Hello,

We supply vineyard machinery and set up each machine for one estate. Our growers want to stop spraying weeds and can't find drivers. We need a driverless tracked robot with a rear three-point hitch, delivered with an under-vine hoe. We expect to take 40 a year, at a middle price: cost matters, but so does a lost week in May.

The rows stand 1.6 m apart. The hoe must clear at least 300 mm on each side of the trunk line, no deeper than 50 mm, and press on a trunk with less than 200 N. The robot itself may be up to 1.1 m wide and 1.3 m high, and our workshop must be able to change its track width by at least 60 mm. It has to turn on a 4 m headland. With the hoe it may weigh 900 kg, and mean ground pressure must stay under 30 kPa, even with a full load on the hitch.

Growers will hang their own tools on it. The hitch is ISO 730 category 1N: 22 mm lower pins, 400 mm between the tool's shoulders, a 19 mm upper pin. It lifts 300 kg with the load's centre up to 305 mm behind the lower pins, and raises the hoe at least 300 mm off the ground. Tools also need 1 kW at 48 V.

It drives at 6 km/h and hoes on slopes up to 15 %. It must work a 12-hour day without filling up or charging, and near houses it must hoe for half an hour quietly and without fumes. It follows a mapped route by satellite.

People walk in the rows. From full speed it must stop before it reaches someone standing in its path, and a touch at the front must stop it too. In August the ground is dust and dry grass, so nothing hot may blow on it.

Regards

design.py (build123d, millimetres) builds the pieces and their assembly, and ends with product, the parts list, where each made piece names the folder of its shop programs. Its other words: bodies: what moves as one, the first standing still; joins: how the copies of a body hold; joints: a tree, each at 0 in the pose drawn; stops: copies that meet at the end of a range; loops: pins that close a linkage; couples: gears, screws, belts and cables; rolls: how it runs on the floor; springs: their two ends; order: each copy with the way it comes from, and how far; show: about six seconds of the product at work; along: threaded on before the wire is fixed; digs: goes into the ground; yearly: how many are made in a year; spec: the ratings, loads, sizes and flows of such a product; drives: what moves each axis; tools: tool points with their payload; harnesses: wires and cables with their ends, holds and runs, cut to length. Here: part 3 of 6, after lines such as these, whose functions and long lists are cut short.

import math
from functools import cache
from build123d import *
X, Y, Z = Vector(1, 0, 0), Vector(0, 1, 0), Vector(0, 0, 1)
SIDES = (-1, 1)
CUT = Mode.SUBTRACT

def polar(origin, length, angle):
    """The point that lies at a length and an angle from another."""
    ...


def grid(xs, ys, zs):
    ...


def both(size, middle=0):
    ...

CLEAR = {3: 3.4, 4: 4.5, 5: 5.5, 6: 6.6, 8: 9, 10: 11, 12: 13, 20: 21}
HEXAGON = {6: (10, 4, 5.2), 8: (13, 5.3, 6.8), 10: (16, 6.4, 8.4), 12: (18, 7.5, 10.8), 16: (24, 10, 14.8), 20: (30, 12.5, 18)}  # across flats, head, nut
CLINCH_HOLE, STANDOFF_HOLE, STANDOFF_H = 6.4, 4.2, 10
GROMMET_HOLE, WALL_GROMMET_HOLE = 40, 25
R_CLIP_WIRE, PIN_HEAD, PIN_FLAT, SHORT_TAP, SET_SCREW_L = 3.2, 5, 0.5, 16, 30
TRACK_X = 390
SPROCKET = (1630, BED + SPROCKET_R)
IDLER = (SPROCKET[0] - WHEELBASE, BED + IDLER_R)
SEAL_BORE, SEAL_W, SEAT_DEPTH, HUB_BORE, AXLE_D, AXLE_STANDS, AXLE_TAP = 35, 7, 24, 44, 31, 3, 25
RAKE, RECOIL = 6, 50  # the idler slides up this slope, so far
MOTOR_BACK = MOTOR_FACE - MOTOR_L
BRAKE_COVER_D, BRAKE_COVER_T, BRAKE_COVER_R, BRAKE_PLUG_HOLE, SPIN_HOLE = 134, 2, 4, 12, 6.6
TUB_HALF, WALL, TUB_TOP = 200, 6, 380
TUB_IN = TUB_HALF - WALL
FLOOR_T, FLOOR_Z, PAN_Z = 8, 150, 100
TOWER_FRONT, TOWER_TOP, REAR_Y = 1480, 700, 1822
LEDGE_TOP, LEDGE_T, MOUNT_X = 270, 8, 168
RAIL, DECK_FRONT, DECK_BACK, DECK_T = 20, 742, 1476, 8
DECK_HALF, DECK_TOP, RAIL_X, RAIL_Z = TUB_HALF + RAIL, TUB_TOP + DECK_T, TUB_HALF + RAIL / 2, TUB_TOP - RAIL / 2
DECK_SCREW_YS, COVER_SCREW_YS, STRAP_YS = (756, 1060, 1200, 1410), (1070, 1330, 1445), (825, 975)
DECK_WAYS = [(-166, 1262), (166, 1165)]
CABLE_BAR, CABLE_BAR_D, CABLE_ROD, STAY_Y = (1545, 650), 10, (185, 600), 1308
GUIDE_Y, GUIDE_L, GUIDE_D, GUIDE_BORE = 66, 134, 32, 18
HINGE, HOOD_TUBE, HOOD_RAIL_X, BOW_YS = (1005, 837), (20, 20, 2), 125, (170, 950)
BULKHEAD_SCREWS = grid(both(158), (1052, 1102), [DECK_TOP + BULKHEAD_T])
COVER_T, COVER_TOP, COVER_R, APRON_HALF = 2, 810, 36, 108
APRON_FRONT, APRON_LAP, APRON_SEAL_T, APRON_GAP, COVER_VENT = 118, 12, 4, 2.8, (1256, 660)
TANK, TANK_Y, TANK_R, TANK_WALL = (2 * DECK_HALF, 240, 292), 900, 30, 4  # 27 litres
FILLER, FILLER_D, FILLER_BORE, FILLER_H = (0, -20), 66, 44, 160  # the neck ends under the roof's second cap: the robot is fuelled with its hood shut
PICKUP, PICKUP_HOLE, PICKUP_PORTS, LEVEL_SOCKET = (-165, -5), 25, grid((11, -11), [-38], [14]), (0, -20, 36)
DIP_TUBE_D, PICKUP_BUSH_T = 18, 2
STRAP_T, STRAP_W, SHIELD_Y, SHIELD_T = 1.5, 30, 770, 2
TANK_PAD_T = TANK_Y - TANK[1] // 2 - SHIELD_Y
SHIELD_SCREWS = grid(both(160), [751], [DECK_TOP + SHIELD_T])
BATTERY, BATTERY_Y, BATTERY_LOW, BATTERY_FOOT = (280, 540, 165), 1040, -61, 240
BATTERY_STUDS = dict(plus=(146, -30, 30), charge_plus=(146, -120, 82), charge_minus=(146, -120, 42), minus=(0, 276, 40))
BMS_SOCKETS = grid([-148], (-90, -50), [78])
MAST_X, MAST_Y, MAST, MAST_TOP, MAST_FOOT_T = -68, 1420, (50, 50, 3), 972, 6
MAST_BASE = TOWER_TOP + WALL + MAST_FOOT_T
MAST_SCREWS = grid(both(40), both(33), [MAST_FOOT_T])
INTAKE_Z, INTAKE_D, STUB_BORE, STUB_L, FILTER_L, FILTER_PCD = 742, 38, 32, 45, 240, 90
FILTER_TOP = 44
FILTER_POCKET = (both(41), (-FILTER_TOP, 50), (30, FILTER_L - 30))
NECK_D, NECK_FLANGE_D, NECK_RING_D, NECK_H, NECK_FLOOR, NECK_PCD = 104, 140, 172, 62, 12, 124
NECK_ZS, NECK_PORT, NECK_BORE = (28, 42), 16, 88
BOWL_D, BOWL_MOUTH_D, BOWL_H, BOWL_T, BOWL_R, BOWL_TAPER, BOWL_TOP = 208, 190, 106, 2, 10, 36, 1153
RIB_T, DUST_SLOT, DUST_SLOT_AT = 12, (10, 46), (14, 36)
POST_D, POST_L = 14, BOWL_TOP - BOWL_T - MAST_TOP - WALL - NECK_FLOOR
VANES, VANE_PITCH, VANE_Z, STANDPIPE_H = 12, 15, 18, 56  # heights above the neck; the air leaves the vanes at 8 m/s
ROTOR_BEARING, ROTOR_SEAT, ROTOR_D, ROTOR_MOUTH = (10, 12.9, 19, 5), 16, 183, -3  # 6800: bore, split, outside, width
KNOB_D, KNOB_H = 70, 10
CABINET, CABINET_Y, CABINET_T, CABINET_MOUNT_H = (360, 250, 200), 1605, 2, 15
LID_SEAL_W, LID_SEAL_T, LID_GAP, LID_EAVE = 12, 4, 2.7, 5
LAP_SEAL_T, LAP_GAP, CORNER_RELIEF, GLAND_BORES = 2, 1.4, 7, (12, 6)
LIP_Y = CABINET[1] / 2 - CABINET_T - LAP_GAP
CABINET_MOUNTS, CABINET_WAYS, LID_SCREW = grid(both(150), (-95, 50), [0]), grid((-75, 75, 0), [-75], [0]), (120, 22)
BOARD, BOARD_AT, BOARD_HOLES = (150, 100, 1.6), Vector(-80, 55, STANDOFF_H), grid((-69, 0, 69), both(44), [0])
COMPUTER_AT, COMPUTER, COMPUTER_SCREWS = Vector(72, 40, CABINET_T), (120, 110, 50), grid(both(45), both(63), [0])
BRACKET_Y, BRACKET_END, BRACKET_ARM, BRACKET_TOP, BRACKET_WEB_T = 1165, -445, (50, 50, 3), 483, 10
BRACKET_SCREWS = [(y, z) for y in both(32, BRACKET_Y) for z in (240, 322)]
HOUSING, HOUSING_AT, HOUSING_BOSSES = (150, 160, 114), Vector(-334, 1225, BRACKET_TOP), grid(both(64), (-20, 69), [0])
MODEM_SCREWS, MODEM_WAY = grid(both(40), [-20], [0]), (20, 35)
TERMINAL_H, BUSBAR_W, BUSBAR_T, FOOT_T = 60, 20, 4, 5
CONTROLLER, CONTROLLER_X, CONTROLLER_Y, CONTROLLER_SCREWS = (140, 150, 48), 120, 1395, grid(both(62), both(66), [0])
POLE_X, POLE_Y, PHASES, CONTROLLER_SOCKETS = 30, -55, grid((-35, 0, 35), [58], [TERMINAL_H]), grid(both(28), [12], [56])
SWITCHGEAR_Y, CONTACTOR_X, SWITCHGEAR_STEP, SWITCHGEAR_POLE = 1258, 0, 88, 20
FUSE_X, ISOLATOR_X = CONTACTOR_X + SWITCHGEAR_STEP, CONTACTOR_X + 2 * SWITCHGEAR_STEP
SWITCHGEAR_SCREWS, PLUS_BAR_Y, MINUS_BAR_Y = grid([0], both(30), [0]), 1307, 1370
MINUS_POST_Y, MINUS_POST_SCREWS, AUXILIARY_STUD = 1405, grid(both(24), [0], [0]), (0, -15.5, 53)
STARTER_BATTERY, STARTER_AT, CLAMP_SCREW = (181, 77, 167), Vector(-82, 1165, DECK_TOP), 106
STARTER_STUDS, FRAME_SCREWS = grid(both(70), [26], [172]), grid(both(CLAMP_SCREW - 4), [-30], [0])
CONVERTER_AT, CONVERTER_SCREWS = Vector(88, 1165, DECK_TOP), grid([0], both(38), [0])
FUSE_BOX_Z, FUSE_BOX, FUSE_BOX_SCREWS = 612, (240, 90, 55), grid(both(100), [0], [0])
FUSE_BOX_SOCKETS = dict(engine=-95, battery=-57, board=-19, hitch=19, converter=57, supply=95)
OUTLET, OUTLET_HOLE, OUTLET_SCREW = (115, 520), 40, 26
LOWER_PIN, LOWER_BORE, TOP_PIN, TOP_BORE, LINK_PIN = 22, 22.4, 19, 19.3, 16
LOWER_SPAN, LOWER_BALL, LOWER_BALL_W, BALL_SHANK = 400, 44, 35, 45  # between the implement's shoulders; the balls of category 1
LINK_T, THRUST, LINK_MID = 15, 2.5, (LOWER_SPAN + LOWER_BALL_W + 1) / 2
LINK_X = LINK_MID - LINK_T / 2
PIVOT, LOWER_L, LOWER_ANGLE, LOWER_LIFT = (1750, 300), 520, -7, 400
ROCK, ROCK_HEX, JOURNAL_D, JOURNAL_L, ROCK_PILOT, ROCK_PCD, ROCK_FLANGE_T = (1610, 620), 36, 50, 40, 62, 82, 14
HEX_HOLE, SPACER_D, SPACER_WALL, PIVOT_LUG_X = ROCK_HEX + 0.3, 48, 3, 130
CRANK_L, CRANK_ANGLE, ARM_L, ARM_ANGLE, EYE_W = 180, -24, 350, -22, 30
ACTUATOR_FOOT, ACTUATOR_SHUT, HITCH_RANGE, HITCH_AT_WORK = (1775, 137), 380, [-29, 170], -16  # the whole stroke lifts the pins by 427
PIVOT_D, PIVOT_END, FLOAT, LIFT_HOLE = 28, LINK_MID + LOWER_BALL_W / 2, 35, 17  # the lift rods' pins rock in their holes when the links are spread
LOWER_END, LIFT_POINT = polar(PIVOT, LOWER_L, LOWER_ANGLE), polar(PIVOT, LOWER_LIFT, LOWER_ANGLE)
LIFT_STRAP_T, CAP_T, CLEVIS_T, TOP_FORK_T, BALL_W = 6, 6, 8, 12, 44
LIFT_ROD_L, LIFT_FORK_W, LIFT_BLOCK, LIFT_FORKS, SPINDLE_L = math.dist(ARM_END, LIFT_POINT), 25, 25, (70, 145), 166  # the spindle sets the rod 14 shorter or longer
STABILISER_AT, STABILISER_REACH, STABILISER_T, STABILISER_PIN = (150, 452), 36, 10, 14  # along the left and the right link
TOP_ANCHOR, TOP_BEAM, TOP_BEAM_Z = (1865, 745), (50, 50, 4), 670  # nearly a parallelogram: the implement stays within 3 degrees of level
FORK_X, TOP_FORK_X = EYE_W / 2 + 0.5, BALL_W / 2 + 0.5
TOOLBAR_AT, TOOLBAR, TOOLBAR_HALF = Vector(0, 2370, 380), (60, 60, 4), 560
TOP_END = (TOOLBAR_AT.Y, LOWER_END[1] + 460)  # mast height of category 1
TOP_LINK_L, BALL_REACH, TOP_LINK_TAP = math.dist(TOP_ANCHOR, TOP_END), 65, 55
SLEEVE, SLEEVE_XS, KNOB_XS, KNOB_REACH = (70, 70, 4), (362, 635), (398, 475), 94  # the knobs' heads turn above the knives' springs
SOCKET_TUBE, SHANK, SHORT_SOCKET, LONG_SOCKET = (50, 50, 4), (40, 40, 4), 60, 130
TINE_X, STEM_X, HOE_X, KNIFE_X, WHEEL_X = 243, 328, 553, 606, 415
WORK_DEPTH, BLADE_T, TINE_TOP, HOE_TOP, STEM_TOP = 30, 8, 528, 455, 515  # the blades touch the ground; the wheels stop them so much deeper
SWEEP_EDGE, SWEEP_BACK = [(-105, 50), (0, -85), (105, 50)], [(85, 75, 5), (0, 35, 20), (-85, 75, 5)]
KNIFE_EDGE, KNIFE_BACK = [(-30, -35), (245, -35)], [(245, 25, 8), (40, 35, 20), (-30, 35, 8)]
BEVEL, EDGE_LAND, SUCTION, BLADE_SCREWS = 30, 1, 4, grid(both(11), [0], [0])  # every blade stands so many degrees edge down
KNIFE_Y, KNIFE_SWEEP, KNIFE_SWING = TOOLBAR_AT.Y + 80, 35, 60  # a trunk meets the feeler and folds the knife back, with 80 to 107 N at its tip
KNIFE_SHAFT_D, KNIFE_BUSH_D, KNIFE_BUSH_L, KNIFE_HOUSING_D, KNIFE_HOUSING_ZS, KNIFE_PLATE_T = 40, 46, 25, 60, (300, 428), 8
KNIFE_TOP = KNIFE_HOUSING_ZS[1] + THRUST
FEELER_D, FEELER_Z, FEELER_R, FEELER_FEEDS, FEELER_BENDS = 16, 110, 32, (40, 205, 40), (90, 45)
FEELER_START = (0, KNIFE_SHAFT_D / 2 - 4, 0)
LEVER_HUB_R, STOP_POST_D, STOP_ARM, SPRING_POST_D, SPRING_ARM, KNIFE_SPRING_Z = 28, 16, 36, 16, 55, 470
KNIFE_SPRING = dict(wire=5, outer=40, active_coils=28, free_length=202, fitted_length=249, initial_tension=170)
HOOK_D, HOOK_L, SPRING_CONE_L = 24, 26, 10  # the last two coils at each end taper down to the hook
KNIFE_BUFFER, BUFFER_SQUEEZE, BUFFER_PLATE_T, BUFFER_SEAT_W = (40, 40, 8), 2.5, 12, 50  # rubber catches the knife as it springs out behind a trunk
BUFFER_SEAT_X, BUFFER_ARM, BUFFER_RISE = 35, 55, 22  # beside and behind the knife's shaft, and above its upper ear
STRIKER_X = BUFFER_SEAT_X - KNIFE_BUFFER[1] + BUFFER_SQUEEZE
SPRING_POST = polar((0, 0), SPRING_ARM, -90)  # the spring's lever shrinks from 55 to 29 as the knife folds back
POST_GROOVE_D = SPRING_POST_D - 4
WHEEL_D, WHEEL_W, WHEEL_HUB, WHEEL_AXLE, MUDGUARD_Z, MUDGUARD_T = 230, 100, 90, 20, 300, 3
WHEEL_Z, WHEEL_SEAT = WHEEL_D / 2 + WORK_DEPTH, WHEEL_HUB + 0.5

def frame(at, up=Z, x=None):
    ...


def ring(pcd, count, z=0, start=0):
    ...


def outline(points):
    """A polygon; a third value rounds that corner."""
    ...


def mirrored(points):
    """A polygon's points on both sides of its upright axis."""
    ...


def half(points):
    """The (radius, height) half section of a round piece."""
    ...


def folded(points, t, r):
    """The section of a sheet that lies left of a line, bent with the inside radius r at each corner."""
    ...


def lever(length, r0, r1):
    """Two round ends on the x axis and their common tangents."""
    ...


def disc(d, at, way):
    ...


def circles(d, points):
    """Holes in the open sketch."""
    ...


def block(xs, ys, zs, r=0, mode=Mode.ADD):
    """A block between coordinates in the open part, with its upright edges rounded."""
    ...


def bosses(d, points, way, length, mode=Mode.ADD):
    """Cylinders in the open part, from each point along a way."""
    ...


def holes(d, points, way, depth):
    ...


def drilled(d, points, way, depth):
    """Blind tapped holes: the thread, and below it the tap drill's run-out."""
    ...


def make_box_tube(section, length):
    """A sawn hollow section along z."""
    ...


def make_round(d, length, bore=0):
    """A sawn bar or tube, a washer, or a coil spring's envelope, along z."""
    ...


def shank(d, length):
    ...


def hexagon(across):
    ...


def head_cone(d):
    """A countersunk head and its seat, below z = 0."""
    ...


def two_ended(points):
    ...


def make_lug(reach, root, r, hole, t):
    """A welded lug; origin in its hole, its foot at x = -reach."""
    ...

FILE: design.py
def tank_body(inset):
    w, d, h = TANK
    with BuildPart() as body:
        block(both(w / 2 - inset), both(d / 2 - inset), (inset, h - inset))
        fillet(body.edges(), TANK_R - inset)
        bosses(FILLER_D - 2 * inset, [(*FILLER, h - inset)], Z, FILLER_H)
        neck = body.edges().filter_by(GeomType.CIRCLE).filter_by(lambda e: abs(e.radius + inset - FILLER_D / 2) < 0.01).sort_by(Axis.Z)
        fillet(neck[0], 6 + inset)
        fillet(body.edges().sort_by(Axis.Z)[-1], 10 - inset)
    return body.part


def make_tank():
    with BuildPart() as tank:
        add(tank_body(0))
        add(tank_body(TANK_WALL), mode=CUT)
        holes(FILLER_BORE, [(*FILLER, TANK[2] + FILLER_H)], -Z, 2 * TANK_WALL)
        holes(PICKUP_HOLE, [(*PICKUP, TANK[2])], -Z, 2 * TANK_WALL)
    return tank.part


def make_filler_cap():
    with BuildPart() as cap:
        revolve(half([(0, -16), (FILLER_BORE / 2 - 2, -16), (FILLER_BORE / 2 + 0.5, -12), (FILLER_BORE / 2 + 0.5, 0), (31, 0), (31, 14, 4), (0, 14)]))
        block(both(26), both(5), (14, 24), 3)
    return cap.part


def make_fuel_pickup():
    """Feed, return and level sender in one head."""
    r, tip = DIP_TUBE_D / 2, 15 - TANK[2]
    with BuildPart() as pickup:
        revolve(half([(0, tip), (r - 1, tip), (r, tip + 3), (r, PICKUP_BUSH_T), (0, PICKUP_BUSH_T)]))
        block(both(20), both(20), (PICKUP_BUSH_T, 46), 5)
        bosses(8, PICKUP_PORTS, Y, 20)
    return pickup.part


def make_pickup_bush():
    """Squeezed between the tank's hole and the dip tube."""
    inner, outer = DIP_TUBE_D / 2 - 0.25, PICKUP_HOLE / 2 + 0.5
    with BuildPart() as bush:
        revolve(half([(inner, -12), (outer - 2, -12), (outer, -10), (outer, 0), (outer + 4, 0), (outer + 4, PICKUP_BUSH_T), (inner, PICKUP_BUSH_T)]))
    return bush.part


def make_tank_strap():
    """z = 0 is the deck's top."""
    low = RAIL_Z - DECK_TOP
    with BuildPart() as strap:
        extrude(Plane.XZ * folded([(-DECK_HALF, low - 12), (-DECK_HALF, TANK[2]), (DECK_HALF, TANK[2]), (DECK_HALF, low - 12)], STRAP_T, TANK_R - 2), STRAP_W / 2, both=True)
        with BuildSketch(Plane.YZ):
            with Locations((0, low)):
                SlotOverall(13, CLEAR[6], rotation=90)  # the strap is drawn down on the tank before its screws are tightened
        extrude(amount=TRACK_X, both=True, mode=CUT)
    return strap.part


def make_tank_pad():
    with BuildPart() as pad:
        block(both(150), both(20), (0, TANK_PAD_T), 5)
    return pad.part


def make_heat_shield():
    with BuildPart() as shield:
        extrude(Plane.YZ * folded([(DECK_FRONT, DECK_TOP), (SHIELD_Y, DECK_TOP), (SHIELD_Y, DECK_TOP + TANK[2] - 10)], SHIELD_T, 2), TUB_HALF - 5, both=True)
        holes(CLEAR[6], SHIELD_SCREWS, -Z, SHIELD_T)
    return shield.part


def make_air_filter():
    """Along z from its mounting face; the clean air leaves at -z. The cartridge lifts out upward, at -y."""
    with BuildPart() as cleaner:
        block(both(58), (-FILTER_TOP, 58), (0, FILTER_L), 12)
        bosses(INTAKE_D, [(0, 0, -40)], Z, FILTER_L + 75)
        block(*FILTER_POCKET, mode=CUT)
        Hole(INTAKE_D / 2 - 2)
        holes(6, ring(FILTER_PCD, 2), Z, 14)
    return cleaner.part


def make_filter_cartridge():
    """With its lid and handle; the pleats are left off"""
    xs, _, zs = FILTER_POCKET
    with BuildPart() as cartridge:
        block(*FILTER_POCKET)
        block(both(xs[1] + 5), (-FILTER_TOP - 5, -FILTER_TOP), (zs[0] - 8, zs[1] + 8))
        block(both(4), (-FILTER_TOP - 15, -FILTER_TOP), both(40, FILTER_L / 2))
        holes(INTAKE_D - 4, [(0, 0, 0)], Z, FILTER_L)
    return cartridge.part


# ================================================================ intake mast
def make_mast():
    with BuildPart() as mast:
        add(make_box_tube(MAST, MAST_TOP - MAST_BASE))
        holes(STUB_BORE, [(0, -MAST[1] / 2, INTAKE_Z - MAST_BASE)], Y, MAST[2])
        holes(3, [(0, MAST[1] / 2, 6)], -Y, MAST[2])  # weep hole
    return mast.part


def make_mast_foot():
    with BuildPart() as foot:
        block(both(54), both(47), (0, MAST_FOOT_T), 10)
        holes(CLEAR[6], MAST_SCREWS, -Z, MAST_FOOT_T)
    return foot.part


def make_mast_apron():
    """Shuts the notch by which the rear cover is lifted past the bowl."""
    with BuildPart() as apron:
        block(both(APRON_HALF + APRON_LAP), (-APRON_FRONT - APRON_LAP, DECK_BACK - MAST_Y), (-COVER_T, 0), 6)
        block(both(MAST[0] / 2 + 0.1), both(MAST[1] / 2 + 0.1), (-COVER_T, 0), 2 * MAST[2], CUT)
    return apron.part


def make_apron_seal():
    """Between apron and rear cover; rain runs off over the apron's rear edge."""
    with BuildPart() as seal:
        block(both(APRON_HALF + APRON_LAP), (-APRON_FRONT - APRON_LAP, DECK_BACK - MAST_Y), (0, APRON_SEAL_T), 6)
        block(both(APRON_HALF), both(APRON_FRONT), (0, APRON_SEAL_T), 6, CUT)
    return seal.part


def make_mast_plate():
    with BuildPart() as plate:
        with BuildSketch():
            Circle(NECK_FLANGE_D / 2 + 2)
            RectangleRounded(MAST[0] - 2 * MAST[2], MAST[1] - 2 * MAST[2], MAST[2], mode=CUT)
            circles(CLEAR[6], ring(NECK_PCD, 4, start=45))
        extrude(amount=WALL)
    return plate.part


def make_mast_gusset():
    """z = 0 lies under the mast plate."""
    root, tip = MAST[0] / 2, NECK_FLANGE_D / 2 - 4
    with BuildPart() as gusset:
        extrude(Plane.XZ * outline([(root, -48), (root + 6, -48), (tip, -22, 6), (tip, 0), (root, 0)]), 2, both=True)
    return gusset.part


def make_intake_neck():
    """Holds the swirl ring's standpipe; the cleaned air goes down its four ports."""
    neck, top, (low, high) = NECK_D / 2, NECK_RING_D / 2, NECK_ZS
    with BuildPart() as part:
        revolve(half([(0, 0), (NECK_FLANGE_D / 2, 0), (NECK_FLANGE_D / 2, low), (neck, low), (neck, high), (top, high), (top, NECK_H - 4), (top - 4, NECK_H), (NECK_BORE / 2, NECK_H),
                      (NECK_BORE / 2, NECK_FLOOR), (0, NECK_FLOOR)]))
        holes(NECK_PORT, ring(36, 4, start=45), Z, NECK_FLOOR)
        holes(CLEAR[6], [(0, 0, 0)], Z, NECK_FLOOR)
        drilled(6, ring(NECK_PCD, 4, start=45), Z, SHORT_TAP)
    return part.part


def bowl_line():
    r, t = BOWL_D / 2, BOWL_T
    return [(SPIN_HOLE / 2, -t), (r, -t), (r, BOWL_H - t - BOWL_TAPER), (BOWL_MOUTH_D / 2, BOWL_H - t)]


def make_intake_bowl():
    """z = 0 is the inside of its crown; +z runs to its rim. Dust and water are thrown out of the slot beside the rib."""
    with BuildPart() as bowl:
        revolve(Plane.XZ * folded(bowl_line(), BOWL_T, BOWL_R))
        with BuildSketch(Plane.XZ):
            with Locations(DUST_SLOT_AT):
                SlotOverall(DUST_SLOT[1], DUST_SLOT[0], rotation=90)
        extrude(amount=-BOWL_D, mode=CUT)
    return bowl.part


def make_swirl_ring():
    """z = 0 lies on the neck. Air rises through the vanes in the bowl's mouth, spins, and leaves by the standpipe, which keeps water out."""
    pipe, rim, hub = NECK_BORE / 2 - 0.2, BOWL_MOUTH_D / 2 - BOWL_T - 0.5, 80
    low, high = both(7, VANE_Z)
    with BuildPart() as swirl:
        with Locations((0, 0, VANE_Z)), PolarLocations(hub + 5, VANES):
            Box(20, 42, 1.6, rotation=(VANE_PITCH, 0, 0))
        add(make_round(2 * rim, STANDPIPE_H, 2 * hub - 2), mode=Mode.INTERSECT)
        revolve(half([(pipe - 2.5, -15), (pipe, -15), (pipe, 0), (pipe + 3, 0), (pipe + 3, high), (hub - 2, high - 2), (hub - 2, low), (hub, low), (hub, high),
                      (pipe, high + 3), (pipe, STANDPIPE_H), (pipe - 2.5, STANDPIPE_H)]))
    return swirl.part


def make_dust_rotor():
    """The swirl drives it; its paddles sweep the bowl's wall. z = 0 is the underside of its bearing."""
    _, _, seat, width = ROTOR_BEARING
    r, top = ROTOR_D / 2, width + 2
    with BuildPart() as rotor:
        for plane in (Plane.XZ, Plane.YZ):
            extrude(plane * outline(mirrored([(r - 36, ROTOR_MOUTH, 8), (r - 36, -50), (r, -50), (r, top, 8)])), 1.2, both=True)
        bosses(seat + 8, [(0, 0, ROTOR_MOUTH)], Z, top - ROTOR_MOUTH)
        holes(seat, [(0, 0, ROTOR_MOUTH)], Z, width - ROTOR_MOUTH)
        Hole(seat / 2 - 1.5)
    return rotor.part


def make_bowl_rib():
    """Stiffens the slotted wall and shelters the slot."""
    _, (r, _), knee, rim = bowl_line()
    with BuildPart() as rib:
        extrude(Plane.YZ * outline([(r, BOWL_R - 6), (r + 10, BOWL_R - 6, 6), (r + 10, knee[1], 20), (rim[0] + 10, rim[1], 4), rim, (*knee, BOWL_R + BOWL_T)]), RIB_T / 2, both=True)
    return rib.part


def make_bowl_post():
    r, seat, shoulder = POST_D / 2, ROTOR_BEARING[0] / 2 + 0.005, POST_L - ROTOR_SEAT
    with BuildPart() as post:
        revolve(half([(0, 0), (r, 0), (r, shoulder - 1), (r - 1, shoulder), (seat, shoulder), (seat, POST_L - 0.5), (seat - 0.5, POST_L), (0, POST_L)]))
        drilled(6, [(0, 0, 0)], Z, SHORT_TAP)
        drilled(6, [(0, 0, POST_L)], -Z, SHORT_TAP)
    return post.part


def make_bowl_knob():
    with BuildPart() as knob:
        revolve(half([*shank(6, 14), (KNOB_D / 2, 0), (KNOB_D / 2, KNOB_H, 4), (0, KNOB_H)]))
    return knob.part

# ================================================================ cabinet and side housing
def make_cabinet_base():
    w, d, h = CABINET
    t = CABINET_T
    with BuildPart() as base:
        extrude(Plane.XZ * folded([(-w / 2, h - t - LID_GAP), (-w / 2, 0), (w / 2, 0), (w / 2, h - t - LID_GAP)], t, t), LIP_Y - CORNER_RELIEF, both=True)
        for x in (-w / 2, w / 2 - t):
            extrude(Plane.YZ.offset(x) * outline(mirrored([(d / 2 - t - LID_GAP, 12), (d / 2 - t - LID_GAP, h - t - LID_GAP, 1)])), t, dir=X)
        extrude(Plane.YZ * folded([(-LIP_Y, 32), (-LIP_Y, 0), (LIP_Y, 0), (LIP_Y, 32)], t, t), w / 2 - CORNER_RELIEF, both=True)
        holes(CLEAR[6], CABINET_MOUNTS, Z, t)
        holes(GROMMET_HOLE, CABINET_WAYS, Z, t)
        holes(STANDOFF_HOLE, [BOARD_AT + p for p in BOARD_HOLES], -Z, STANDOFF_H)
        holes(CLINCH_HOLE, [COMPUTER_AT + p for p in COMPUTER_SCREWS], -Z, t)
        holes(CLINCH_HOLE, grid(both(LID_SCREW[0]), [-d / 2], [LID_SCREW[1]]), Y, d)
    return base.part


def make_cabinet_lid():
    w, d, h = CABINET
    with BuildPart() as lid:
        extrude(Plane.YZ * folded([(d / 2, 11), (d / 2, h), (-d / 2, h), (-d / 2, 11)], CABINET_T, CABINET_T), w / 2 + LID_EAVE, both=True)
        holes(6.5, grid(both(LID_SCREW[0]), [-d / 2], [LID_SCREW[1]]), Y, d)
    return lid.part


def make_lid_seal():
    """Foam tape inside each end of the lid; the edge of the base's wall presses into it."""
    y, z = CABINET[1] / 2 - CABINET_T, CABINET[2] - CABINET_T
    with BuildPart() as seal:
        with BuildSketch(Plane.YZ):
            add(outline(mirrored([(y, 12), (y, z, CABINET_T)])))
            add(outline(mirrored([(y - LID_SEAL_T, 0), (y - LID_SEAL_T, z - LID_SEAL_T)])), mode=CUT)
        extrude(amount=LID_SEAL_W / 2, both=True)
    return seal.part


def make_lap_seal():
    """Foam on the base's front and rear lips, which the lid's screws squeeze."""
    with BuildPart() as seal:
        block(both(CABINET[0] / 2 - CORNER_RELIEF), both(10), (0, LAP_SEAL_T))
        holes(CLEAR[5], grid(both(LID_SCREW[0]), [0], [0]), Z, LAP_SEAL_T)
    return seal.part


def make_corner_seal():
    """Sealant in the bend relief at each of the base's corners."""
    with BuildPart() as seal:
        block(both(CORNER_RELIEF / 2), both((CORNER_RELIEF + LAP_GAP) / 2), (0, 12))
    return seal.part


def make_gland(bore):
    """A slit rubber gland, which closes round its bundle; the slit is left off"""
    r, t = GROMMET_HOLE / 2, CABINET_T
    with BuildPart() as gland:
        revolve(half([(bore / 2, -4), (r + 2, -4, 1.5), (r + 2, 0), (r, 0), (r, t), (r + 4, t), (r + 4, t + 4, 1.5), (bore / 2, t + 4)]))
    return gland.part


def make_safety_board():
    with BuildPart() as board:
        with BuildSketch():
            Rectangle(*BOARD[:2])
            circles(3.2, BOARD_HOLES)
        extrude(amount=BOARD[2])
    return board.part


def make_computer():
    w, d, h = COMPUTER
    with BuildPart() as computer:
        block(both(w / 2), both(d / 2 + 16), (0, 3), 4)
        block(both(w / 2), both(d / 2), (3, h), 4)
        with Locations((0, 25, h + 5)), GridLocations(12, 0, 10, 1):
            Box(3, 56, 10)
        holes(CLEAR[5], COMPUTER_SCREWS, Z, 3)
    return computer.part


def make_bracket_foot():
    with BuildPart() as foot:
        with BuildSketch(Plane.YZ):
            with Locations((BRACKET_Y, 288)):
                RectangleRounded(96, 128, 10)
            circles(CLEAR[6], BRACKET_SCREWS)
        extrude(amount=WALL)
    return foot.part


def make_bracket_web():
    """Reaches over the belt, where its lower edge scrapes off the mud."""
    root, top = -TUB_HALF - WALL, BRACKET_TOP - WALL - BRACKET_ARM[1]
    with BuildPart() as web:
        extrude(Plane.XZ * outline([(root, 250), (root, 345), (-235, 345, 8), (-235, top), (BRACKET_END, top), (BRACKET_END, 380, 8), (-290, 380, 20), (-262, 300, 20)]), BRACKET_WEB_T / 2, both=True)
    return web.part


def make_bracket_shelf():
    with BuildPart() as shelf:
        block((BRACKET_END - HOUSING_AT.X, HOUSING[0] / 2 + 10), both(HOUSING[1] / 2 + 12), (-WALL, 0), 8)
        holes(6, HOUSING_BOSSES + MODEM_SCREWS, -Z, WALL)
        holes(24, [MODEM_WAY], -Z, WALL)
    return shelf.part


def make_radio_housing():
    w, d, h = HOUSING
    with BuildPart() as housing:
        block(both(w / 2), both(d / 2), (0, h), 12)
        chamfer(housing.edges().group_by(Axis.Z)[-1], 2.5)
        block(both(w / 2 - 3), both(d / 2 - 3), (0, h - 4), 9, CUT)
        with BuildSketch(Plane.XZ.offset(d / 2 - 18)):  # seam of the front cover
            Rectangle(w + 2, 2 * h + 2)
            RectangleRounded(w - 2, 2 * h - 2, 5, mode=CUT)
        extrude(amount=1, both=True, mode=CUT)
        bosses(18, HOUSING_BOSSES, Z, h - 4)
        holes(3.3, HOUSING_BOSSES, Z, 18)
    return housing.part


def make_modem():
    with BuildPart() as modem:
        block(both(50), both(55), (0, 40), 5)
        bosses(10, grid(both(35), [-35], [40]), Z, 62)  # aerials
        holes(5, MODEM_SCREWS, Z, 10)
    return modem.part


# ================================================================ power deck
def stud(at, way, d):
    """A terminal stud on its collar, in the open part; the lug lies on the face at the point given."""
    bosses(2 * d, [at], -way, 8)
    bosses(d, [at], way, 14)


def make_battery():
    """z = 0 is the underside of its four feet."""
    w, d, h = BATTERY
    feet = grid(both(MOUNT_X), both(BATTERY_FOOT), [0])
    with BuildPart() as battery:
        block(both(w / 2 - 2), both(d / 2 - 2), (BATTERY_LOW, BATTERY_LOW + h), 8)
        block(both(w / 2), both(d / 2), (BATTERY_LOW + h - 10, BATTERY_LOW + h), 10)  # lid
        for y in both(BATTERY_FOOT):
            block(both(MOUNT_X + 11), both(20, y), (0, FOOT_T), 6)
        holes(CLEAR[8], feet, Z, FOOT_T)
        (x, front, z), (_, rear, _) = BMS_SOCKETS
        block(both(12, x), (front, rear), both(12, z), 3)  # CAN in and out
        for name, at in BATTERY_STUDS.items():
            stud(at, Y if name == "minus" else X, 8)
    return battery.part


def deck_screws():
    """The M6 screws that hold the power units: where, on the deck's top."""
    units = [*[((x, CONTROLLER_Y), CONTROLLER_SCREWS) for x in both(CONTROLLER_X)], *[((x, SWITCHGEAR_Y), SWITCHGEAR_SCREWS) for x in (CONTACTOR_X, FUSE_X, ISOLATOR_X)],
             ((0, MINUS_POST_Y), MINUS_POST_SCREWS), ((CONVERTER_AT.X, CONVERTER_AT.Y), CONVERTER_SCREWS), ((STARTER_AT.X, STARTER_AT.Y), FRAME_SCREWS)]
    return [Vector(*at, DECK_TOP) + p for at, screws in units for p in screws]


def make_deck():
    """Heat sink of the motor controllers; it carries tank and bulkhead too."""
    with BuildPart() as deck:
        with BuildSketch():
            with Locations((0, (DECK_FRONT + DECK_BACK) / 2)):
                RectangleRounded(2 * DECK_HALF - 1, DECK_BACK - DECK_FRONT, 5)
            circles(CLEAR[6], grid(both(RAIL_X), (*DECK_SCREW_YS, STAY_Y), [0]))
            circles(6, [*deck_screws(), *BULKHEAD_SCREWS, *SHIELD_SCREWS])
            circles(8, [STARTER_AT + X * x for x in both(CLAMP_SCREW)])
            circles(GROMMET_HOLE, DECK_WAYS)
        extrude(amount=DECK_T)
    return deck.part


def make_motor_controller():
    w, d, h = CONTROLLER
    poles = grid(both(POLE_X), [POLE_Y], [TERMINAL_H])
    with BuildPart() as controller:
        block(both(w / 2), both(d / 2), (0, FOOT_T), 6)
        block(both(w / 2 - 16), both(d / 2 - 2), (FOOT_T, h), 8)
        bosses(20, poles, -Z, 14)
        holes(8, poles, -Z, 16)
        for at in PHASES:
            bosses(16, [at], -Z, 14)
            stud(at, Z, 6)
        for x, y, z in CONTROLLER_SOCKETS:
            block(both(19, x), both(11, y), (h, z), 3)
        holes(CLEAR[6], CONTROLLER_SCREWS, Z, FOOT_T)
    return controller.part


def switchgear_base(tapped_poles):
    """Foot, body and the two terminal pillars that contactor, fuse holder and isolator have alike."""
    with BuildPart() as base:
        block(both(20), both(38), (0, FOOT_T), 8)
        block(both(34), both(22), (0, TERMINAL_H - 14), 10)
        bosses(20, grid(both(SWITCHGEAR_POLE), [0], [TERMINAL_H]), -Z, 14)
        holes(8, tapped_poles, -Z, 16)
        holes(CLEAR[6], SWITCHGEAR_SCREWS, Z, FOOT_T)
    return base.part


def switchgear_poles():
    return grid(both(SWITCHGEAR_POLE), [0], [TERMINAL_H])


def make_contactor():
    with BuildPart() as contactor:
        add(switchgear_base(switchgear_poles()))
        bosses(42, [(-30, 0, 23)], -X, 40)  # coil
    return contactor.part


def make_fuse_holder():
    with BuildPart() as holder:
        add(switchgear_base(switchgear_poles()))
        block(both(11), both(9), (TERMINAL_H - 14, TERMINAL_H - 2))  # fuse link
        stud(AUXILIARY_STUD, Z, 6)
    return holder.part


def make_isolator():
    with BuildPart() as isolator:
        add(switchgear_base(switchgear_poles()[:1]))
        stud(switchgear_poles()[1], Z, 8)
        bosses(22, [(30, 0, 26)], X, 24)
        block((54, 70), both(28), (19, 33), 5)  # handle
    return isolator.part


def make_minus_post():
    reach = MINUS_POST_Y - MINUS_BAR_Y
    with BuildPart() as post:
        block(both(32), both(14), (0, FOOT_T), 6)
        block(both(13), both(reach + 13), (0, TERMINAL_H), 6)
        holes(8, [(0, -reach, TERMINAL_H)], -Z, 16)
        for y in (0, reach):
            stud((0, y, TERMINAL_H), Z, 8)
        holes(CLEAR[6], MINUS_POST_SCREWS, Z, FOOT_T)
    return post.part


def busbar(spine, terminals):
    """A copper comb: a spine along x, and a finger to each terminal."""
    xs, r = [x for x, _ in terminals], BUSBAR_W / 2
    with BuildPart() as bar:
        block((min(xs) - r, max(xs) + r), both(r, spine), (0, BUSBAR_T), 3)
        for x, y in terminals:
            block(both(r, x), (min(y, spine) - r, max(y, spine) + r), (0, BUSBAR_T), 3)
        holes(CLEAR[8], terminals, Z, BUSBAR_T)
    return bar.part


PLUS_TERMINALS = [(CONTACTOR_X - SWITCHGEAR_POLE, SWITCHGEAR_Y), *[(x - POLE_X, CONTROLLER_Y + POLE_Y) for x in both(CONTROLLER_X)]]
MINUS_TERMINALS = [(0, MINUS_BAR_Y), *[(x + POLE_X, CONTROLLER_Y + POLE_Y) for x in both(CONTROLLER_X)]]
LINK_TERMINALS = [(x, 0) for x in both(SWITCHGEAR_STEP / 2 - SWITCHGEAR_POLE)]


def make_plus_bar():
    return busbar(PLUS_BAR_Y, PLUS_TERMINALS)


def make_minus_bar():
    return busbar(MINUS_BAR_Y, MINUS_TERMINALS)


def make_link_bar():
    return busbar(0, LINK_TERMINALS)


def make_terminal_cap():
    """Covers a terminal screw and the bare spot of the coated bar under it."""
    with BuildPart() as cap:
        revolve(half([(0, 0), (BUSBAR_W / 2, 0), (BUSBAR_W / 2, 9, 3), (0, 9)]))
        holes(14.6, [(0, 0, 0)], Z, 6)
    return cap.part


def make_starter_battery():
    w, d, h = STARTER_BATTERY
    with BuildPart() as battery:
        block(both(w / 2), both(d / 2), (0, h), 5)
        chamfer(battery.edges().group_by(Axis.Z)[-1], 2)
        for at in STARTER_STUDS:
            stud(at, Z, 6)
    return battery.part


def make_battery_frame():
    w, d, _ = STARTER_BATTERY
    with BuildPart() as surround:
        with BuildSketch():
            RectangleRounded(2 * CLAMP_SCREW + 20, d + 14, 6)
            RectangleRounded(w + 0.4, d + 0.4, 3, mode=CUT)
            circles(CLEAR[8], grid(both(CLAMP_SCREW), [0], [0]))
            circles(CLEAR[6], FRAME_SCREWS)
        extrude(amount=FOOT_T)
    return surround.part


def make_battery_clamp():
    with BuildPart() as clamp:
        block(both(CLAMP_SCREW + 10), both(11), (0, FOOT_T), 5)
        holes(CLEAR[8], grid(both(CLAMP_SCREW), [0], [0]), Z, FOOT_T)
    return clamp.part


def make_converter():
    with BuildPart() as converter:
        block(both(45), both(46), (0, FOOT_T), 6)
        block(both(45), both(30), (FOOT_T, 45), 4)
        with Locations((0, 0, 45)), GridLocations(64, 10, 2, 5):
            Box(26, 4, 16, mode=CUT)
        holes(CLEAR[6], CONVERTER_SCREWS, Z, FOOT_T)
    return converter.part


def make_fuse_box():
    w, h, d = FUSE_BOX
    with BuildPart() as box:
        block(both(w / 2), both(h / 2), (0, d - 8), 8)
        for x in FUSE_BOX_SOCKETS.values():
            block(both(15, x), both(20), (d - 8, d), 3)
        holes(6, FUSE_BOX_SCREWS, Z, 14)
    return box.part


def make_outlet():
    with BuildPart() as outlet:
        block(both(OUTLET_SCREW + 8), both(OUTLET_SCREW + 8), (0, FOOT_T), 6)
        revolve(half([(0, -20), (OUTLET_HOLE / 2 - 0.5, -20), (OUTLET_HOLE / 2 - 0.5, 0), (25, 0), (25, 34), (28, 34), (28, 42, 3), (0, 42)]))
        holes(CLEAR[5], grid(both(OUTLET_SCREW), both(OUTLET_SCREW), [0]), Z, FOOT_T)
    return outlet.part


# ================================================================ hitch: levers lie along x from their pivot
def make_rockshaft():
    end = LINK_X + LINK_T - 0.5
    with BuildPart() as shaft:
        extrude(hexagon(ROCK_HEX), end, both=True)
        for side in SIDES:
            drilled(12, [(0, 0, side * end)], Z * -side, AXLE_TAP)
    return shaft.part


def make_journal():
    r = JOURNAL_D / 2 - 0.08
    with BuildPart() as journal:
        revolve(half([(0, 0), (r, 0), (r, JOURNAL_L - 1), (r - 1, JOURNAL_L), (0, JOURNAL_L)]))
        extrude(hexagon(HEX_HOLE), JOURNAL_L, mode=CUT)
    return journal.part


def make_rock_bearing():
    """z = 0 lies on the inside of the side plate; its nose is the lift arm's thrust face."""
    nose, pilot, bore = LINK_X - TUB_IN - 0.8, ROCK_PILOT / 2, JOURNAL_D / 2
    with BuildPart() as bearing:
        revolve(half([(bore, -ROCK_FLANGE_T), (49, -ROCK_FLANGE_T), (49, 0), (pilot, 0), (pilot, nose - 1), (pilot - 1, nose), (bore + 0.5, nose), (bore, nose - 0.5)]))
        holes(CLEAR[6], ring(ROCK_PCD, 4, start=45), -Z, ROCK_FLANGE_T)
    return bearing.part


def rock_lever(length, angle, hole):
    with BuildPart() as arm:
        with BuildSketch():
            add(lever(length, 38, 20))
            add(hexagon(HEX_HOLE), rotation=-angle, mode=CUT)
            circles(hole, [(length, 0)])
        extrude(amount=LINK_T)
    return arm.part


def make_crank():
    return rock_lever(CRANK_L, CRANK_ANGLE, LINK_PIN)


def make_lift_arm():
    return rock_lever(ARM_L, ARM_ANGLE, LIFT_HOLE)


def lift_fork_side(length, slot):
    with BuildPart() as side:
        with BuildSketch():
            add(outline([(-20, -20, 16), (length, -20, 3), (length, 20, 3), (-20, 20, 16)]))
            Circle(LINK_PIN / 2, mode=CUT)
            if slot:
                SlotCenterPoint((slot / 2, 0), (slot, 0), LINK_PIN + 0.2, mode=CUT)
        extrude(amount=LIFT_STRAP_T)
    return side.part


def make_lift_cheek():
    return lift_fork_side(LIFT_FORKS[0], 0)


def make_lift_strap():
    """The lower pin hangs at the end of a slot, in which it rises when the gauge wheels ride over a bump."""
    return lift_fork_side(LIFT_FORKS[1], FLOAT)


def make_strap_spacer():
    """The nut of a lift rod's fork, welded between its two sides."""
    with BuildPart() as spacer:
        block(both(LIFT_FORK_W / 2), both(15), (0, LIFT_BLOCK))
        Hole(16 / 2)
    return spacer.part


def make_levelling_spindle():
    with BuildPart() as spindle:
        revolve(half(two_ended(shank(16, SPINDLE_L / 2)[:3])))
        extrude(hexagon(HEXAGON[16][0]), 12, both=True)
    return spindle.part


def make_lower_link():
    """A ball end is welded to each of its ends."""
    front, rear = BALL_SHANK, LOWER_L - BALL_SHANK
    with BuildPart() as link:
        with BuildSketch():
            add(outline(two_ended([(front, -22), (LOWER_LIFT, -30), (rear, -22)])))
            circles(LIFT_HOLE, [(LOWER_LIFT, 0)])
        extrude(amount=LINK_T)
    return link.part


def make_ball_housing():
    with BuildPart() as housing:
        Cylinder(31, 22)
        block((0, BALL_SHANK), both(22), both(11))
        Sphere(LOWER_BALL / 2 + 0.1, mode=CUT)
    return housing.part


def make_link_ball():
    with BuildPart() as ball:
        Sphere(LOWER_BALL / 2)
        Cylinder(LOWER_BALL, LOWER_BALL_W, mode=Mode.INTERSECT)
        Hole(LOWER_BORE / 2)
    return ball.part


def make_stabiliser():
    """The diagonal between the lower links. With one of its pins drawn, the links spread over an implement's fixed pins."""
    length = math.hypot(2 * (LINK_X - STABILISER_REACH), STABILISER_AT[1] - STABILISER_AT[0])
    with BuildPart() as stay:
        with BuildSketch():
            add(lever(length, 18, 18))
            circles(STABILISER_PIN + 0.5, [(0, 0), (length, 0)])
        extrude(amount=STABILISER_T)
    return stay.part


def make_stabiliser_lug():
    return make_lug(STABILISER_REACH, 20, 17, STABILISER_PIN, STABILISER_T)


def make_pivot_shaft():
    """A stub, welded into the side plate and into a lug inside it; the end cap clamps the link's ball against its shoulder."""
    shoulder, r = PIVOT_END - LOWER_BALL_W - PIVOT_LUG_X + CLEVIS_T, LOWER_BORE / 2 - 0.05
    end = shoulder + LOWER_BALL_W - 0.5
    with BuildPart() as shaft:
        revolve(half([(0, 0), (PIVOT_D / 2, 0), (PIVOT_D / 2, shoulder), (r, shoulder), (r, end - 1), (r - 1, end), (0, end)]))
        drilled(12, [(0, 0, end)], -Z, AXLE_TAP)
    return shaft.part


def make_pivot_lug():
    return make_lug(REAR_Y - FLOOR_T - PIVOT[0], 40, 26, PIVOT_D + 0.3, CLEVIS_T)


def make_top_link():
    """A turnbuckle: right-hand thread at z = 0, left-hand at the implement's end, 5 mm a turn."""
    length = TOP_LINK_L - 2 * BALL_REACH
    with BuildPart() as barrel:
        extrude(hexagon(30), length)
        drilled(20, [(0, 0, 0)], Z, TOP_LINK_TAP)
        drilled(20, [(0, 0, length)], -Z, TOP_LINK_TAP)
    return barrel.part


def make_ball_end():
    with BuildPart() as end:
        Cylinder(27, 22)
        Cylinder(15, BALL_W)
        bosses(20, [(20, 0, 0)], X, BALL_REACH + 20)
        Hole(TOP_BORE / 2)
    return end.part


def make_actuator_case():
    """Along x from the foot's eye; the motor lies at +y."""
    with BuildPart() as case:
        Cylinder(17, EYE_W)
        block((0, 22), both(17), both(EYE_W / 2))
        with BuildSketch(Plane.YZ.offset(22)):
            with Locations((30, 0)):
                SlotCenterToCenter(60, 66)
        extrude(amount=55)
        bosses(58, [(77, 60, 0)], X, 125)
        bosses(50, [(77, 0, 0)], X, ACTUATOR_SHUT - 122)
        holes(EYE_W + 0.2, [(75, 0, 0)], X, ACTUATOR_SHUT)
        Hole(LINK_PIN / 2)
    return case.part


def make_actuator_rod():
    with BuildPart() as rod:
        bosses(EYE_W, [(18, 0, 0)], -X, ACTUATOR_SHUT - 58)
        chamfer(rod.edges().group_by(Axis.X)[-1], 2)
        Hole(LINK_PIN / 2)
    return rod.part


# ================================================================ hoe frame: origin in the middle of the toolbar
def make_clevis_plate():
    pin = (LOWER_END[0] - TOOLBAR_AT.Y, LOWER_END[1] - TOOLBAR_AT.Z)
    edge = TOOLBAR[0] / 2
    with BuildPart() as plate:
        with BuildSketch(Plane.YZ):
            add(outline([(-edge, edge - 8), (-edge - 25, edge - 8, 8), (pin[0] - 52, pin[1] - 30, 26), (pin[0] + 22, pin[1] - 30, 26), (edge - 8, -edge - 25, 8), (edge - 8, -edge), (-edge, -edge, 6)]))
            circles(LOWER_BORE, [pin])
        extrude(amount=CLEVIS_T)
    return plate.part


def make_headstock_leg():
    pin = TOP_END[1] - TOOLBAR_AT.Z
    with BuildPart() as leg:
        extrude(Plane.XZ * folded([(TOP_FORK_X, pin + 28), (TOP_FORK_X, pin - 62), (138, 175), (138, TOOLBAR[1] / 2)], TOP_FORK_T, 24), 22, both=True)
        holes(TOP_BORE, [(TOP_FORK_X, 0, pin)], X, TOP_FORK_T)
    return leg.part


def make_sleeve():
    """Along z from its inner end; the clamp knobs pass through its +y wall."""
    with BuildPart() as sleeve:
        add(make_box_tube(SLEEVE, SLEEVE_XS[1] - SLEEVE_XS[0]))
        holes(CLEAR[12], [(0, SLEEVE[1] / 2, x - SLEEVE_XS[0]) for x in KNOB_XS], -Y, SLEEVE[2])
    return sleeve.part


def make_socket(length, screw):
    with BuildPart() as socket:
        add(make_box_tube(SOCKET_TUBE, length))
        holes(CLEAR[12], [(0, SOCKET_TUBE[1] / 2, screw)], -Y, SOCKET_TUBE[2])
    return socket.part


def make_star_knob():
    with BuildPart() as knob:
        with BuildSketch():
            Circle(33)
            with PolarLocations(39, 7):
                Circle(11, mode=CUT)
        extrude(amount=26)
        revolve(half([*shank(12, KNOB_REACH)[:3], (6, -14), (13, -14), (16, 0), (0, 0)]))
    return knob.part


def blade_blank(edge, back):
    with BuildPart() as blank:
        extrude(outline([*edge, *back]), BLADE_T, dir=Z)
    return blank.part


def blade(edge, back):
    """A flat blade whose leading edge is ground from above; two countersunk screws hold it under its shank."""
    run = (BLADE_T - EDGE_LAND) / math.tan(math.radians(BEVEL))
    with BuildPart() as part:
        add(blade_blank(edge, back))
        for a, b in zip(edge, edge[1:]):
            way = (Vector(b) - Vector(a)).normalized()
            wedge = outline([(0, EDGE_LAND), (run, BLADE_T), (-run, BLADE_T), (-run, EDGE_LAND)])
            extrude(Plane(a, x_dir=Z.cross(way), z_dir=way) * wedge, 400, both=True, mode=CUT)
        holes(CLEAR[8], BLADE_SCREWS, Z, BLADE_T)
        add([frame(p, -Z) * head_cone(8) for p in BLADE_SCREWS], mode=CUT)
    return part.part


def make_sweep():
    return blade(SWEEP_EDGE, SWEEP_BACK)


def knife_lines(side):
    return [[(side * x, *rest) for x, *rest in line][::side] for line in (KNIFE_EDGE, KNIFE_BACK)]


def make_knife(side):
    return blade(*knife_lines(side))


def blade_seat(edge):
    """The slanting foot of a shank whose blade touches the ground with its edge."""
    reach, pitch = -min(y for _, y in edge), math.radians(SUCTION)
    return Pos(0, 0, reach * math.sin(pitch) + BLADE_T * math.cos(pitch)) * Rot(SUCTION, 0, 0)


def shank_foot(edge):
    """Cuts the blade's seat and its two tapped holes in the open part."""
    seat = Plane(blade_seat(edge))
    split(bisect_by=seat)
    drilled(8, [seat.from_local_coords(p) for p in BLADE_SCREWS], seat.z_dir, 20)


def make_shank(top):
    """Solid bar; z = 0 is the ground."""
    w, d, r = SHANK
    with BuildPart() as bar:
        block(both(w / 2), both(d / 2), (0, top), r)
        shank_foot(SWEEP_EDGE)
    return bar.part


# ================================================================ swinging knife, the right one: origin on the ground under its shaft
def make_knife_shaft():
    with BuildPart() as shaft:
        add(make_round(KNIFE_SHAFT_D, KNIFE_TOP))
        shank_foot(KNIFE_EDGE)
        drilled(8, [(x, y, KNIFE_TOP) for x, y, _ in BLADE_SCREWS], -Z, 20)
        holes(FEELER_D, [(0, -KNIFE_SHAFT_D, FEELER_Z)], Y, 2 * KNIFE_SHAFT_D)
    return shaft.part


def make_feeler():
    """Leaves its shaft forward and runs ahead of the knife's edge, which it keeps off the trunk."""
    with BuildPart() as feeler:
        with BuildLine() as path:
            run = PolarLine(FEELER_START, FEELER_FEEDS[0], -90)
            for angle, length in zip(FEELER_BENDS, FEELER_FEEDS[1:]):
                bend = JernArc(run @ 1, run % 1, FEELER_R, angle)
                run = PolarLine(bend @ 1, length, direction=bend % 1)
        sweep(disc(FEELER_D, FEELER_START, -Y), path.line)
    return feeler.part


def make_knife_housing():
    return make_round(KNIFE_HOUSING_D, KNIFE_HOUSING_ZS[1] - KNIFE_HOUSING_ZS[0], KNIFE_BUSH_D)


def make_pivot_bush():
    """A collar bush, 0.08 tight in its seat."""
    with BuildPart() as bush:
        bore, r, collar = KNIFE_SHAFT_D / 2 + 0.15, KNIFE_BUSH_D / 2 + 0.04, KNIFE_BUSH_D / 2 + 5
        revolve(half([(bore, -THRUST), (collar, -THRUST), (collar, 0), (r, 0), (r, KNIFE_BUSH_L - 1), (r - 0.5, KNIFE_BUSH_L), (bore, KNIFE_BUSH_L)]))
    return bush.part


def make_knife_collar():
    return make_round(KNIFE_HOUSING_D, KNIFE_PLATE_T, KNIFE_SHAFT_D + 0.3)


def make_knife_ear():
    """Holds the housing, above and below the sleeve. The buffer's seat lies in the step of both."""
    front, end = TOOLBAR_AT.Y - KNIFE_Y - 20, SLEEVE_XS[1] - KNIFE_X - 6
    step, back = both(BUFFER_SEAT_W / 2, BUFFER_ARM)
    with BuildPart() as ear:
        with BuildSketch():
            add(outline([(-62, front, 6), (end, front, 6), (42, -20, 20), (42, step), (BUFFER_SEAT_X, step), (BUFFER_SEAT_X, back), (-10, back, 20), (-62, 10, 15)]))
            Circle(KNIFE_HOUSING_D / 2 + 0.15, mode=CUT)
        extrude(amount=KNIFE_PLATE_T / 2, both=True)
    return ear.part


def make_knife_lever():
    """Carries the knife's weight. The spring's coils pass above it and its screws; the tail holds the striker pad, and its back meets the stop post."""
    elbow = Vector(polar((0, 0), SPRING_ARM / 2, -KNIFE_SWING))
    (near, far), step = both(KNIFE_BUFFER[0] / 2, BUFFER_ARM), STRIKER_X - BUFFER_PLATE_T
    with BuildPart() as plate:
        with BuildSketch():
            Circle(LEVER_HUB_R)
            SlotCenterPoint((elbow + Vector(SPRING_POST)) / 2, SPRING_POST, 30)
            add(outline([(-LEVER_HUB_R, 0), polar((0, 0), LEVER_HUB_R, 60), (STRIKER_X, near), (step, near), (step, far), (-LEVER_HUB_R, far, 6)]))
            circles(CLEAR[8], [polar((0, 0), x, KNIFE_SWEEP) for x, _, _ in BLADE_SCREWS])
            circles(SPRING_POST_D + 0.2, [SPRING_POST])
        extrude(amount=KNIFE_PLATE_T / 2, both=True)
    return plate.part


def make_stop_post():
    return make_round(STOP_POST_D, 18)


def make_buffer_seat():
    """Stands across both ears; z is the buffer's axis, x is up."""
    d, _, thread = KNIFE_BUFFER
    with BuildPart() as seat:
        block((-BUFFER_RISE - SLEEVE[1] - 2 * KNIFE_PLATE_T - 4, d / 2), both(BUFFER_SEAT_W / 2), (0, BUFFER_PLATE_T), 4)
        Hole(thread / 2)
    return seat.part


def make_striker_pad():
    with BuildPart() as pad:
        block(both(KNIFE_BUFFER[0] / 2), both(KNIFE_BUFFER[0] / 2), (0, BUFFER_PLATE_T), 4)
    return pad.part


def make_knife_spring():
    """The envelope of its coils and hooks, along z from the middle of one hook's wire to that of the other."""
    wire, outer, length = [KNIFE_SPRING[size] for size in ("wire", "outer", "fitted_length")]
    r, small, end = outer / 2, (HOOK_D + wire) / 2, length / 2 - HOOK_L
    with BuildPart() as spring:
        revolve(Pos(0, 0, length / 2) * half(two_ended([(r, end - SPRING_CONE_L), (small, end), (small - wire, end), (r - wire, end - SPRING_CONE_L)])))
        for tip, way in ((0, Z), (length, -Z)):
            with BuildSketch(Plane((0, 0, tip), x_dir=way, z_dir=Y), mode=Mode.PRIVATE) as hook:
                SlotOverall(HOOK_L + SPRING_CONE_L, HOOK_D, align=(Align.MIN, Align.CENTER))
            path = hook.sketch.wire()
            sweep(disc(wire, path @ 0, path % 0), path)
        block(both(outer), both(outer), (0, length), mode=Mode.INTERSECT)
    return spring.part


def make_spring_post(foot):
    """z = 0 is the middle of the groove for the spring's hook."""
    r, groove, w = SPRING_POST_D / 2, POST_GROOVE_D / 2, KNIFE_SPRING["wire"] / 2 + 0.5
    with BuildPart() as post:
        revolve(half([(0, foot - KNIFE_SPRING_Z), (r, foot - KNIFE_SPRING_Z), (r, -w), (groove, -w), (groove, w), (r, w), (r, w + 4), (0, w + 4)]))
    return post.part


# ================================================================ gauge wheels
def make_wheel_stem():
    """Origin on the wheel's axis."""
    with BuildPart() as stem:
        add(Pos(0, 0, -30) * make_box_tube(SHANK, STEM_TOP - WHEEL_Z + 30))
    return stem.part


def make_wheel_axle():
    collar = WHEEL_X - WHEEL_HUB / 2 - STEM_X - SHANK[0] / 2
    r, end = WHEEL_AXLE / 2 - 0.03, collar + WHEEL_SEAT
    with BuildPart() as axle:
        revolve(half([(0, 0), (13, 0), (13, collar), (r, collar), (r, end - 1), (r - 1, end), (0, end)]))
        drilled(12, [(0, 0, end)], -Z, AXLE_TAP)
    return axle.part


def make_wheel_rim():
    with BuildPart() as rim:
        revolve(half(two_ended([(62, 36), (70, 36), (70, 39), (59, 39), (59, 2), (24, 2), (24, WHEEL_HUB / 2 - 1), (13, WHEEL_HUB / 2), (WHEEL_AXLE / 2, WHEEL_HUB / 2)])))
    return rim.part


def make_wheel_tyre():
    with BuildPart() as tyre:
        revolve(half(two_ended([(WHEEL_D / 2, WHEEL_W / 2, 26), (80, WHEEL_W / 2, 10), (70, 36), (62, 36)])))
    return tyre.part


def make_mudguard():
    """x runs from the stem over the wheel."""
    with BuildPart() as guard:
        extrude(Plane.YZ * folded([(-105, -25), (-60, 0), (60, 0), (105, -25)], MUDGUARD_T, 4), 165, dir=X)
    return guard.part


def make_mudguard_rib():
    with BuildPart() as rib:
        extrude(Plane.XZ * outline([(0, 0), (150, 0), (150, 5), (0, 20)]), WALL / 2, both=True)
    return rib.part

# ================================================================ plain lengths of stock
def make_top_beam():
    return make_box_tube(TOP_BEAM, 2 * TUB_IN - 20)


def make_bumper_guide():
    return make_round(GUIDE_D, GUIDE_L, GUIDE_BORE)


def make_cable_bar():
    return make_round(CABLE_BAR_D, 2 * TUB_HALF)


def make_hood_bow():
    return make_box_tube(HOOD_TUBE, 2 * HOOD_RAIL_X + HOOD_TUBE[0])


def make_intake_stub():
    return make_round(INTAKE_D, STUB_L, STUB_BORE)


def make_bracket_arm():
    return make_box_tube(BRACKET_ARM, -235 - BRACKET_END)


def make_spacer(length):
    """The end caps clamp arms, journals, spacers and cranks on the rockshaft as one stack."""
    return make_round(SPACER_D, length, SPACER_D - 2 * SPACER_WALL)


def make_end_cap():
    return make_round(48, CAP_T, CLEAR[12])


def make_toolbar():
    return make_box_tube(TOOLBAR, 2 * TOOLBAR_HALF)


# ================================================================ where the copies stand
def shifted(points):
    return [Pos(*p) for p in points]


def facing(points, up, x=None):
    return [frame(p, up, x) for p in points]


def outward(x, points, about=0, way=1):
    """At each (y, z), left and right of a middle, with z pointing away from it."""
    return [frame((about + side * x, *p), X * side * way, Z) for side in SIDES for p in points]


def flanking(inner, t, about=0):
    """Where two plates of thickness t begin, whose inner faces lie left and right of a middle."""
    return about - inner - t, about + inner


def aimed(xs, root, tip):
    """Levers across the machine, pointing from one (y, z) to another."""
    return [frame((x, *root), X, (0, tip[0] - root[0], tip[1] - root[1])) for x in xs]


def within(places, points, up=Z):
    return [place * frame(p, up, X if abs(up.X) < 1 else Z) for place in places for p in points]


def at_depth(places, z, up=Z):
    return within(places, [(0, 0, z)], up)


HOME = [Pos(0, 0, 0)]
TRACK_XS = both(TRACK_X)
SLIDES = [Pos(x, *IDLER) * Rot(RAKE, 0, 0) for x in TRACK_XS]
SLIDE_WAY = Vector(0, *polar((0, 0), 1, RAKE))
DRIVES = outward(TRACK_X, [SPROCKET])
BRAKES = at_depth(DRIVES, MOTOR_BACK, -Z)
